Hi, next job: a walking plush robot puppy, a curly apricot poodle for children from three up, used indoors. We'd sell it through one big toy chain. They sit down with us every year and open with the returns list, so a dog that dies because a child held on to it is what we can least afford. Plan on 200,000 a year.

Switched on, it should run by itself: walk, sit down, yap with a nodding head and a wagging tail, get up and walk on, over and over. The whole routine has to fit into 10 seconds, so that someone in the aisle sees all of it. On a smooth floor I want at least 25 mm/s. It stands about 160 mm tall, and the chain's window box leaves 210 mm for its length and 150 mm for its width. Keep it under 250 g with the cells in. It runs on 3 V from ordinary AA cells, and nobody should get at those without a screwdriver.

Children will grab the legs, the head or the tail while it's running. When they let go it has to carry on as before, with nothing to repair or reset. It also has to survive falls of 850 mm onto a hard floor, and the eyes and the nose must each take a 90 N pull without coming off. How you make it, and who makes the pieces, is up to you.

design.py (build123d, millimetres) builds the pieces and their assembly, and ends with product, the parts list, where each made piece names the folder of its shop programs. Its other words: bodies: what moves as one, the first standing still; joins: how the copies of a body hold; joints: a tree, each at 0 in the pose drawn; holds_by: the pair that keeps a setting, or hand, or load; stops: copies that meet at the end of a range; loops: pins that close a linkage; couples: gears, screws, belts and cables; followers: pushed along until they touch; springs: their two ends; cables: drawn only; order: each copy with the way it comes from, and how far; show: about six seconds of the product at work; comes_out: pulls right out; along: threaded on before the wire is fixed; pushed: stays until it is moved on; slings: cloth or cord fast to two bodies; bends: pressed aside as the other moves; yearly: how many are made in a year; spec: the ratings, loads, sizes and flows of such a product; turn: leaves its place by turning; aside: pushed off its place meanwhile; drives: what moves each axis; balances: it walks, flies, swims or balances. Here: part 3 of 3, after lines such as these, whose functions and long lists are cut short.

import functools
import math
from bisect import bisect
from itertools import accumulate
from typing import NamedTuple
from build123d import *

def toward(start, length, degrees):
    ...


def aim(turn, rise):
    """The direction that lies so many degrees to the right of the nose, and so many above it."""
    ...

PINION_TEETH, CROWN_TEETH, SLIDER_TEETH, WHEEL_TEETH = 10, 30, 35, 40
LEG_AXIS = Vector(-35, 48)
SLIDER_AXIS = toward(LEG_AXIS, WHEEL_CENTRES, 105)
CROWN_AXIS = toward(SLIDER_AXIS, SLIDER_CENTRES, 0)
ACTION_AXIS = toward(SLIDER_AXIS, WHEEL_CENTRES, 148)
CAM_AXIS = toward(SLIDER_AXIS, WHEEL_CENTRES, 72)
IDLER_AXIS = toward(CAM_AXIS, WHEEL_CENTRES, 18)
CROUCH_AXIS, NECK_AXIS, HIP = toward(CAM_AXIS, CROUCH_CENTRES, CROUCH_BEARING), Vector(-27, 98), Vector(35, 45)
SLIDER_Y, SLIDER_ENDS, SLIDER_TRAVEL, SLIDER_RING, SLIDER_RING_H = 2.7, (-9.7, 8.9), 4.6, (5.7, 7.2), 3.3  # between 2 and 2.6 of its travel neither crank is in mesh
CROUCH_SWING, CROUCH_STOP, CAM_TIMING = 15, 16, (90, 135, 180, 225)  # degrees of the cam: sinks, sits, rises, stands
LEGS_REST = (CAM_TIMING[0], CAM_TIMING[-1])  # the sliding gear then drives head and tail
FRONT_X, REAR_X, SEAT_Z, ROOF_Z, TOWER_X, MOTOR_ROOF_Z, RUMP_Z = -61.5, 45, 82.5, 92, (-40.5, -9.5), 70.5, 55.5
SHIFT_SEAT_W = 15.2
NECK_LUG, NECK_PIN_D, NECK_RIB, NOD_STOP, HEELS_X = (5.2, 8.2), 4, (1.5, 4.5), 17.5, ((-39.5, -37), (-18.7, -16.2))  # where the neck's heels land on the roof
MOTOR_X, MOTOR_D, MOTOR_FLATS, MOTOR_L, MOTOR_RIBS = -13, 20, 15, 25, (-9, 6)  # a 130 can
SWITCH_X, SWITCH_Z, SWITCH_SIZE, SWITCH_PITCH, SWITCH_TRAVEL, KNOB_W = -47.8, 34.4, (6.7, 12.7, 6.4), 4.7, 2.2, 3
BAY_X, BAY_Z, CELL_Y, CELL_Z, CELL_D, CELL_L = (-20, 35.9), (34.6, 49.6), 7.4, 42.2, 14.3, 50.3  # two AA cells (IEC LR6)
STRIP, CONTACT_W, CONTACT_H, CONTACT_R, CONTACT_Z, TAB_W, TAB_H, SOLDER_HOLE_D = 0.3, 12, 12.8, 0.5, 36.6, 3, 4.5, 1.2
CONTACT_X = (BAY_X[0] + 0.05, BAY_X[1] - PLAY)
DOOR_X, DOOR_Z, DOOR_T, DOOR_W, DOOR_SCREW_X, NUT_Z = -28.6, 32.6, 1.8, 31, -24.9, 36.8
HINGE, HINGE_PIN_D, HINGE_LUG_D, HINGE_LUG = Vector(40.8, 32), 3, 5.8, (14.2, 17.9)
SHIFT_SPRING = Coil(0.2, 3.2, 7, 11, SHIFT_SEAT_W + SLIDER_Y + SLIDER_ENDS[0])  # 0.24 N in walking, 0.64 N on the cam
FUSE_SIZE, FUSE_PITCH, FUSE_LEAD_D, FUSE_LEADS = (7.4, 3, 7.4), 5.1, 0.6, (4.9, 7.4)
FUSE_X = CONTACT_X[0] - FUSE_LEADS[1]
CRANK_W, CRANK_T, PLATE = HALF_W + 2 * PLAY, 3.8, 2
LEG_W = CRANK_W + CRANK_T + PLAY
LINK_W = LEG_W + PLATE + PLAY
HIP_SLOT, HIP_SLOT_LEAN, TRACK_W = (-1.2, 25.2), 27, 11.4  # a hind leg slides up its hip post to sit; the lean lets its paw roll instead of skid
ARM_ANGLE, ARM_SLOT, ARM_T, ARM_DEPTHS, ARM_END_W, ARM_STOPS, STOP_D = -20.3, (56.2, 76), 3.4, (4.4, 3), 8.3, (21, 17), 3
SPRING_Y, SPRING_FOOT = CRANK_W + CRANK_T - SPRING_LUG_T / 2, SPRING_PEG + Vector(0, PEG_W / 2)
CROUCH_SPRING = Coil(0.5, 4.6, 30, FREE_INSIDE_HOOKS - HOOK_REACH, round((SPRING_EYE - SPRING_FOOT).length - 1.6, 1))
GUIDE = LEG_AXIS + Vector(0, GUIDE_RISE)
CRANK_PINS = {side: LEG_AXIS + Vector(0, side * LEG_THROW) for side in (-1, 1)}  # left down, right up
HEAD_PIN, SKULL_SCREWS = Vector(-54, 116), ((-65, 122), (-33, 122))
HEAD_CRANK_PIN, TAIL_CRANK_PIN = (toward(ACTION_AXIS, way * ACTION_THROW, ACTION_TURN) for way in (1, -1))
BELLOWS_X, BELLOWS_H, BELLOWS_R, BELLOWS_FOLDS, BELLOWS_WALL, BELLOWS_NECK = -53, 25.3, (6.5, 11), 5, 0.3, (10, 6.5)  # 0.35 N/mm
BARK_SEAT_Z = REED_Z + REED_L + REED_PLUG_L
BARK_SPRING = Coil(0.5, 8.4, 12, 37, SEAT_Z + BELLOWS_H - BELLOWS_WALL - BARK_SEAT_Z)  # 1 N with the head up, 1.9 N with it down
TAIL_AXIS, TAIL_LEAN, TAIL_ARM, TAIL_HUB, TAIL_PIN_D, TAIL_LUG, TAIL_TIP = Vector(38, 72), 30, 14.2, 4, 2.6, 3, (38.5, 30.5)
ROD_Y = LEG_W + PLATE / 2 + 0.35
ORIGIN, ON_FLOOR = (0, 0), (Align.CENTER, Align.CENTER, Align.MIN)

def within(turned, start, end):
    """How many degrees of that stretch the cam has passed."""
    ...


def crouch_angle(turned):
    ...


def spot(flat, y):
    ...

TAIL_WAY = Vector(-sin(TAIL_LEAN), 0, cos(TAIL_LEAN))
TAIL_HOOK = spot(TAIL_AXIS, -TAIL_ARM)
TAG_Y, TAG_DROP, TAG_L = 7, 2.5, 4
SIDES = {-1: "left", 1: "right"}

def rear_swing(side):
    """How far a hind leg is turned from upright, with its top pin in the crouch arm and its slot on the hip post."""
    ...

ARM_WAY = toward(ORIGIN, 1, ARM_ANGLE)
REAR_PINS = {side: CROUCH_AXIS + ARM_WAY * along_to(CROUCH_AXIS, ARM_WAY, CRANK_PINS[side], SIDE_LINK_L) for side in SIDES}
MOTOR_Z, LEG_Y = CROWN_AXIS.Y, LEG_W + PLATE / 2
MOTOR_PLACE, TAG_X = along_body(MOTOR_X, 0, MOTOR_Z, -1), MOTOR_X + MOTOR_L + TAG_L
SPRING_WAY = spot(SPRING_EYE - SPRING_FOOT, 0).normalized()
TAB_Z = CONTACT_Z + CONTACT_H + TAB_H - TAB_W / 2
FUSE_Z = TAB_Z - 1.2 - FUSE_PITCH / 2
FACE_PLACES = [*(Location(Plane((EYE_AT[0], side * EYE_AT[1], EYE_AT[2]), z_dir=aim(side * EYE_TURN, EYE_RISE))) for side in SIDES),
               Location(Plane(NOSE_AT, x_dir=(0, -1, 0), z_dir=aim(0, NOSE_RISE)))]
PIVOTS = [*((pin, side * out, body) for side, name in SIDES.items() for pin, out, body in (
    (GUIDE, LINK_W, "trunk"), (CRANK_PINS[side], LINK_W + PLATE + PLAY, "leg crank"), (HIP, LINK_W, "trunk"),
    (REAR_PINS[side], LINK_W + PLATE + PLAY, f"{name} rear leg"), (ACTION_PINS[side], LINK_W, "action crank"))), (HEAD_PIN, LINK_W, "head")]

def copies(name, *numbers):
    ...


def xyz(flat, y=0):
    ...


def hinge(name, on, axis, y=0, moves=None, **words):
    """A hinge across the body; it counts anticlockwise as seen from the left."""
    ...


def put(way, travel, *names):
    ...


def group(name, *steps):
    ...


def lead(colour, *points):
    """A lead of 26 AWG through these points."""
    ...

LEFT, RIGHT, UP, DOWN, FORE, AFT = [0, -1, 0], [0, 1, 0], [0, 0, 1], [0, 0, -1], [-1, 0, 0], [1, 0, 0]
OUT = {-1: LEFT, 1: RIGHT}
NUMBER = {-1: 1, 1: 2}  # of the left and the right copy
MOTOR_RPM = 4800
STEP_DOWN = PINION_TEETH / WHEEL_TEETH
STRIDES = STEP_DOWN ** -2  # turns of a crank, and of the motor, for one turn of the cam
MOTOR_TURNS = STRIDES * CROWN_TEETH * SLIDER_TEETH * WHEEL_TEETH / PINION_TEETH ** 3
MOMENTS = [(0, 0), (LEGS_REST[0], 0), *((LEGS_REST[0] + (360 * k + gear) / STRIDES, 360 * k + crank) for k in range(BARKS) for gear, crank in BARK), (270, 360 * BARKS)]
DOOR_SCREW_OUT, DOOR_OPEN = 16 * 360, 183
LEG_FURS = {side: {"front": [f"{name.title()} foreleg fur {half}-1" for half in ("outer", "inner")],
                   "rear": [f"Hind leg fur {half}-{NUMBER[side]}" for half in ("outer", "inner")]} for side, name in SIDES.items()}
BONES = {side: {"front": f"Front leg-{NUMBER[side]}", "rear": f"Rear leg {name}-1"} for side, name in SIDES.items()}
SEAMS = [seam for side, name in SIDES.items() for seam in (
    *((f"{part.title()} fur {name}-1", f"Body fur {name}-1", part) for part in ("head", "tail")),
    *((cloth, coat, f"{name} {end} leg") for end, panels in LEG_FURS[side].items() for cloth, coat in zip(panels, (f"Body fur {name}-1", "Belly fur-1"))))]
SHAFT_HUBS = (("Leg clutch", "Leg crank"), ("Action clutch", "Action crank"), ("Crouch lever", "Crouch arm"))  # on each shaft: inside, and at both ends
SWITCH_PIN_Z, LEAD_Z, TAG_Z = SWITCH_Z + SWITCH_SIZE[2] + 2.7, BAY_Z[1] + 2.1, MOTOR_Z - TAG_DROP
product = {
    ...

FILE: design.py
    "joins": [
        ["Motor pinion-1", "Motor shaft-1", "press"],
        *([hub, f"Hex shaft-{number}", "press"] for number, (inner, outer) in enumerate(SHAFT_HUBS, 1) for hub in (f"{inner}-1", *copies(outer, 1, 2))),
        ["Capacitor-1", "Motor-1", "solder"],
        ["Fuse-1", "Single contact-1", "solder"], ["Cell spring-2", "Single contact-2", "solder"], ["Cell spring-1", "Bridge contact-1", "solder"],
        ["Reed-1", "Bellows-1", "press"],
        *([stem, washer, "stake"] for washer, stem in zip(copies("Locking washer", 1, 2, 3), ("Eye-1", "Eye-2", "Nose-1"))),
        *([f"{part} fur left-1", f"{part} fur right-1", "sew"] for part in ("Body", "Head", "Tail")),
        *([*copies("Ear fur", first, first + 1), "sew"] for first in (1, 3)),
        ["Ear fur-1", "Head fur left-1", "sew"], ["Ear fur-4", "Head fur right-1", "sew"],
        *([skin, coat, "sew"] for skin, coat, _ in SEAMS),
        *(join for side, name in SIDES.items() for join in (
            *([*panels, "sew"] for panels in LEG_FURS[side].values()),
            *([cloth, BONES[side][end], "glue"] for end, panels in LEG_FURS[side].items() for cloth in panels),
            ["Belly fur-1", f"Body fur {name}-1", "sew"], ["Belly fur-1", f"Gearbox {name}-1", "glue"],
            [f"Head fur {name}-1", f"Head shell {name}-1", "glue"])),
    ],
    "joints": [
        {"name": "motor", "type": "hinge", "on": "trunk", "moves": "motor", "at": [MOTOR_X, 0, MOTOR_Z], "axis": FORE},
        {"name": "sliding gear", "type": "turn-slide", "on": "trunk", "moves": "sliding gear", "at": xyz(SLIDER_AXIS), "axis": RIGHT,
         "range": {"slide": [-SLIDER_TRAVEL, 0], "turn": [0, 360 * STRIDES / STEP_DOWN]}},
        *(hinge(name, "trunk", axis) for name, axis in (("crown", CROWN_AXIS), ("reduction", CAM_AXIS), ("idler", IDLER_AXIS), ("sequence cam", CAM_AXIS),
                                                        ("leg crank", LEG_AXIS), ("action gear", ACTION_AXIS), ("action crank", ACTION_AXIS))),
        hinge("crouch", "trunk", CROUCH_AXIS, range=[0, CROUCH_STOP]),
        *(joint for side, name in SIDES.items() for joint in (
            {"name": f"{name} rear leg", "type": "turn-slide", "on": "crouch", "moves": f"{name} rear leg", "at": xyz(REAR_PINS[side], side * (LEG_W - ARM_T / 2)),
             "axis": xyz(ARM_WAY), "about": LEFT, "range": {"slide": [end - (REAR_PINS[side] - CROUCH_AXIS).length for end in ARM_SLOT], "turn": [-26, 10]}},
            hinge(f"{name} side link", f"{name} rear leg", REAR_PINS[side], side * (LINK_W + PLATE / 2)),
            hinge(f"{name} front leg", f"{name} side link", CRANK_PINS[side], side * LEG_Y, range=[-34, 17]))),
        hinge("head nod", "trunk", NECK_AXIS, moves="head", range=[0, NOD_STOP]),
        hinge("head link", "head", HEAD_PIN, LEG_Y),
        {"name": "tail wag", "type": "hinge", "on": "trunk", "moves": "tail", "at": xyz(TAIL_AXIS), "axis": list(TAIL_WAY), "range": [-19.5, 18.5]},
        {"name": "tail rod", "type": "turn-slide", "on": "action crank", "moves": "tail rod", "at": xyz(TAIL_CRANK_PIN, -ROD_Y), "axis": LEFT, "range": {"slide": [-0.95, 0.25]}},
        hinge("door", "trunk", HINGE, range=[0, DOOR_OPEN], after={"door screw": DOOR_SCREW_OUT}, lifted=True, holds_by="hand"),
        {"name": "door screw", "type": "screw", "on": "trunk", "moves": "door screw", "at": [DOOR_SCREW_X, 0, DOOR_Z], "axis": DOWN, "pitch": 0.4, "range": [0, DOOR_SCREW_OUT], "comes_out": True},
        {"name": "switch", "type": "slide", "on": "trunk", "moves": "switch", "at": [SWITCH_X, 0, SWITCH_Z], "axis": LEFT, "range": [0, SWITCH_TRAVEL], "holds_by": ["Switch-1", "Switch knob-1"]},
    ],
    "stops": [*({"joint": "crouch", "at": at, "between": ["Crouch arm-2", "Gearbox right-1"]} for at in (0, CROUCH_STOP)),
              *({"joint": "head nod", "at": at, "between": ["Neck rocker-1", "Gearbox right-1"]} for at in (0, NOD_STOP))],

    "loops": [
        *(loop for side, name in SIDES.items() for loop in (
            {"between": [f"{name} front leg", "trunk"], "type": "slot", "at": xyz(GUIDE, side * LEG_Y), "axis": LEFT, "along": UP},
            {"between": [f"{name} rear leg", "trunk"], "type": "slot", "at": xyz(HIP, side * LEG_Y), "axis": LEFT, "along": xyz(toward(ORIGIN, 1, HIP_SLOT_LEAN - 90 + rear_swing(side)))},
            {"between": [f"{name} side link", "leg crank"], "at": xyz(CRANK_PINS[side], side * (LINK_W + PLATE / 2)), "axis": LEFT})),
        {"between": ["head link", "action crank"], "at": xyz(HEAD_CRANK_PIN, LEG_Y), "axis": LEFT},
        {"between": ["tail rod", "tail"], "type": "ball", "at": list(TAIL_HOOK), "axis": list(TAIL_WAY)},
    ],
    "couples": [
        {"follows": "crown", "drive": "motor", "ratio": PINION_TEETH / CROWN_TEETH, "between": ["Crown gear-1", "Motor pinion-1"]},
        {"follows": "sliding gear.turn", "drive": "crown", "ratio": PINION_TEETH / SLIDER_TEETH, "between": ["Sliding gear-1", "Crown gear-1"]},
        {"follows": "reduction", "drive": "sliding gear.turn", "ratio": STEP_DOWN, "between": ["Reduction gear-1", "Sliding gear-1"]},
        {"follows": "idler", "drive": "reduction", "ratio": -STEP_DOWN, "between": ["Idler gear-1", "Reduction gear-1"]},
        {"follows": "sequence cam", "drive": "idler", "ratio": -STEP_DOWN, "between": ["Sequence cam-1", "Idler clutch-1"]},
    ],
    "followers": [
        {"joint": "sliding gear.slide", "between": ["Sliding gear-1", "Sequence cam-1"], "toward": 1},
        {"joint": "crouch", "between": ["Crouch lever-1", "Sequence cam-1"], "toward": -1},
        {"joint": "leg crank", "between": ["Leg gear-1", "Sliding gear-1"], "pushed": True},
        {"joint": "action gear", "between": ["Action gear-1", "Sliding gear-1"], "pushed": True},
        {"joint": "action crank", "between": ["Action clutch-1", "Action gear-1"], "pushed": True},
    ],
    "slings": [[skin, "trunk", body] for skin, _, body in SEAMS],
    "bends": [pair for side, name in SIDES.items() for pair in (
        *([inner, other] for _, inner in LEG_FURS[side].values() for other in (f"Gearbox {name}-1", f"Cell-{NUMBER[side]}", "Battery door-1")),
        *([cloth, BONES[side]["rear"]] for cloth in ("Belly fur-1", f"Body fur {name}-1")))],
    "springs": [
        {"copy": "Shift spring-1", "from": ["trunk", xyz(SLIDER_AXIS, -SHIFT_SEAT_W)], "to": ["sliding gear", xyz(SLIDER_AXIS, SHIFT_SPRING.fitted - SHIFT_SEAT_W)]},
        {"copy": "Crouch spring-1", "from": ["trunk", xyz(SPRING_FOOT, SPRING_Y)], "to": ["crouch", list(spot(SPRING_FOOT, SPRING_Y) + SPRING_WAY * CROUCH_SPRING.fitted)]},
        {"copy": "Bellows-1", "from": ["trunk", [BELLOWS_X, 0, SEAT_Z]], "to": ["head", [BELLOWS_X, 0, SEAT_Z + BELLOWS_H]]},
        {"copy": "Bark spring-1", "from": ["trunk", [BELLOWS_X, 0, BARK_SEAT_Z]], "to": ["head", [BELLOWS_X, 0, BARK_SEAT_Z + BARK_SPRING.fitted]]},
    ],
    # Through 42:1 at 65%, the crank that is in mesh turns at 114 rpm and gets 16 mN m, or 49 at stall; either crank's clutch slips at 27, and the idler's at 40.
    # Walking takes 10, and the shift spring's drag 1. Barking takes 4 on average and 13 at most, the greased face cam 3, and sinking 7.
    # A bark is 1.9 mL in 50 ms, at about 1 kPa across the reed.
    "drives": [{"joint": "motor", "by": ["Motor-1", "Motor shaft-1"], "rated": 0.0006, "peak": 0.0018, "speed": 6 * MOTOR_RPM}],
    "balances": True,
    # One rail: two AA cells in series, 3 V, 0.3 A at most in running and 0.7 A at stall. The fuse trips on a stall or a short; the slide switch is the stop.
    # Red: fuse on the plus contact to switch, and switch to motor. Black: motor to minus contact. There is no board, brake, encoder or sensor.
    "cables": [
        lead("red", (FUSE_X + FUSE_LEADS[0] - 0.5, -CELL_Y, FUSE_Z - FUSE_PITCH / 2), (-24, -CELL_Y, 43.5), (-28, -6.5, 42), (-33, -5, 42), (-40, -SWITCH_PITCH, 42.4), (SWITCH_X, -SWITCH_PITCH, SWITCH_PIN_Z)),
        lead("red", (SWITCH_X, 0, SWITCH_PIN_Z), (-39, -1, 42.4), (-30, -1.5, 42.4), (-25.5, -2, 48.5), (-19, -2, LEAD_Z), (-10, -2, LEAD_Z), (8, -2, LEAD_Z), (13, -5, 52.5), (TAG_X - 1, -TAG_Y - STRIP, TAG_Z - 1)),
        lead("black", (CONTACT_X[0] + STRIP, CELL_Y, TAB_Z), (-16.5, 5.5, LEAD_Z), (-11, 2, LEAD_Z), (-4, 2, LEAD_Z), (8, 2, LEAD_Z), (13, 5, 52.5), (TAG_X - 1, TAG_Y + STRIP, TAG_Z - 1)),
    ],
    "order": [
        group("motor", {"put": ["Motor-1", "Motor shaft-1"]}, put(FORE, 10, "Motor pinion-1"), put(AFT, 10, "Capacitor-1")),
        group("leg shaft", "Hex shaft-1", put(RIGHT, 20, "Leg clutch-1"), put(RIGHT, 15, "Leg gear-1")),
        group("action shaft", "Hex shaft-2", put(LEFT, 20, "Action clutch-1"), put(LEFT, 15, "Action gear-1")),
        group("crouch shaft", "Hex shaft-3", put(RIGHT, 20, "Crouch lever-1")),
        group("barker", "Bellows-1", put(DOWN, 40, "Bark spring-1"), put(DOWN, 10, "Reed-1")),
        group("plus contact", "Single contact-1", put(FORE, 10, "Fuse-1")),
        group("minus contact", "Single contact-2", put(AFT, 10, "Cell spring-2")),
        group("contacts", "Contact holder-1", put(UP, 20, "@plus contact"), put(UP, 20, "@minus contact")),
        group("bridge", "Bridge contact-1", put(FORE, 10, "Cell spring-1")),
        {"put": ["Gearbox right-1"]},
        put(LEFT, 40, *copies("Axle", 1, 2, 3, 4)),
        put(RIGHT, 10, *(f"{outer}-2" for _, outer in SHAFT_HUBS)),  # each shaft is pressed into its crank, which holds it upright until the box is shut
        *(put(LEFT, 40, name) for name in ("@bridge", "Door nut-1")),
        put(LEFT, 30, "Switch-1", "Switch knob-1"),
        *(put(LEFT, 45, name) for name in ("Battery door-1", "@motor", "Sequence cam-1", "@crouch shaft", "@leg shaft", "Sliding gear-1", "Idler clutch-1", "Idler gear-1",
                                           "Crown gear-1", "@contacts", "Reduction gear-1", "Shift spring-1", "Tail rocker-1", "Neck rocker-1", "@barker", "@action shaft", "Gearbox left-1")),
        put(LEFT, 15, *copies("Shell screw", 1, 2, 3, 4)),
        put(LEFT, 10, *(f"{outer}-1" for _, outer in SHAFT_HUBS)),
        put(RIGHT, 10, "Crouch spring-1"),
        *(step for side in SIDES for step in (put(OUT[side], 15, *BONES[side].values()), put(OUT[side], 10, f"Side link-{NUMBER[side]}"))),
        put(RIGHT, 10, "Head link-1"),
        {**put(list(TAIL_WAY), 15, "Tail rod-1"), "turn": {"at": list(TAIL_HOOK), "axis": list(TAIL_WAY), "angle": 4}},
        *(put(OUT[side], 10, *(f"Pivot screw-{number}" for number, (_, y, _) in enumerate(PIVOTS, 1) if y * side > 0)) for side in SIDES),
        *(step for side, name in SIDES.items() for step in (put(OUT[side], 40, f"Cover {name}-1"), put(OUT[side], 15, f"Shell screw-{4 + NUMBER[side]}"),
                                                            put(OUT[side], 45, f"Head shell {name}-1"))),
        put(LEFT, 45, *copies("Shell screw", 7, 8)),
        {**put(DOWN, 20, *copies("Cell", 1, 2)), "aside": {"Battery door-1": [0, 0, -45]}},
        put(DOWN, 10, "Door screw-1"),
        put(DOWN, 40, "Belly fur-1"),
        put(UP, 40, "Tail filling-1"),
        *(put(DOWN, 45, cloth) for side in SIDES for panels in LEG_FURS[side].values() for cloth in panels),
        *(put(OUT[side], 60, f"{part} fur {name}-1") for part in ("Body", "Tail") for side, name in SIDES.items()),
        group("head skin", "Head fur right-1", put(LEFT, 20, "Head fur left-1"),
              *(put(list(-place.z_axis.direction), 8, name) for place, name in zip(FACE_PLACES, copies("Locking washer", 1, 2, 3))),
              *(put(list(place.z_axis.direction), 10, name) for place, name in zip(FACE_PLACES, ("Eye-1", "Eye-2", "Nose-1"))),
              put(DOWN, 30, "Muzzle filling-1"), *(put(LEFT if number < 3 else RIGHT, 30, f"Ear fur-{number}") for number in (1, 2, 4, 3))),
        put(list(aim(0, 55)), 100, "@head skin"),
    ],
    "show": [{"move": {"motor": turned * MOTOR_TURNS, "leg crank": STRIDES * (turned - within(turned, *LEGS_REST)),
                       "action gear": STRIDES * within(turned, *LEGS_REST), "action crank": barked, "crouch": crouch_angle(turned)},
              "seconds": (turned - before) * MOTOR_TURNS / (6 * MOTOR_RPM), "steady": True} for (before, _), (turned, barked) in zip(MOMENTS, MOMENTS[1:])],
    "spec": {"grams": 196, "volts": 3, "size": [None, None, 160], "use": "toy", "drop_mm": 850,
             "loads": [{"on": name, "newtons": 90, "way": list(place.z_axis.direction)} for place, name in zip(FACE_PLACES, ("Eye-1", "Eye-2", "Nose-1"))]},
}
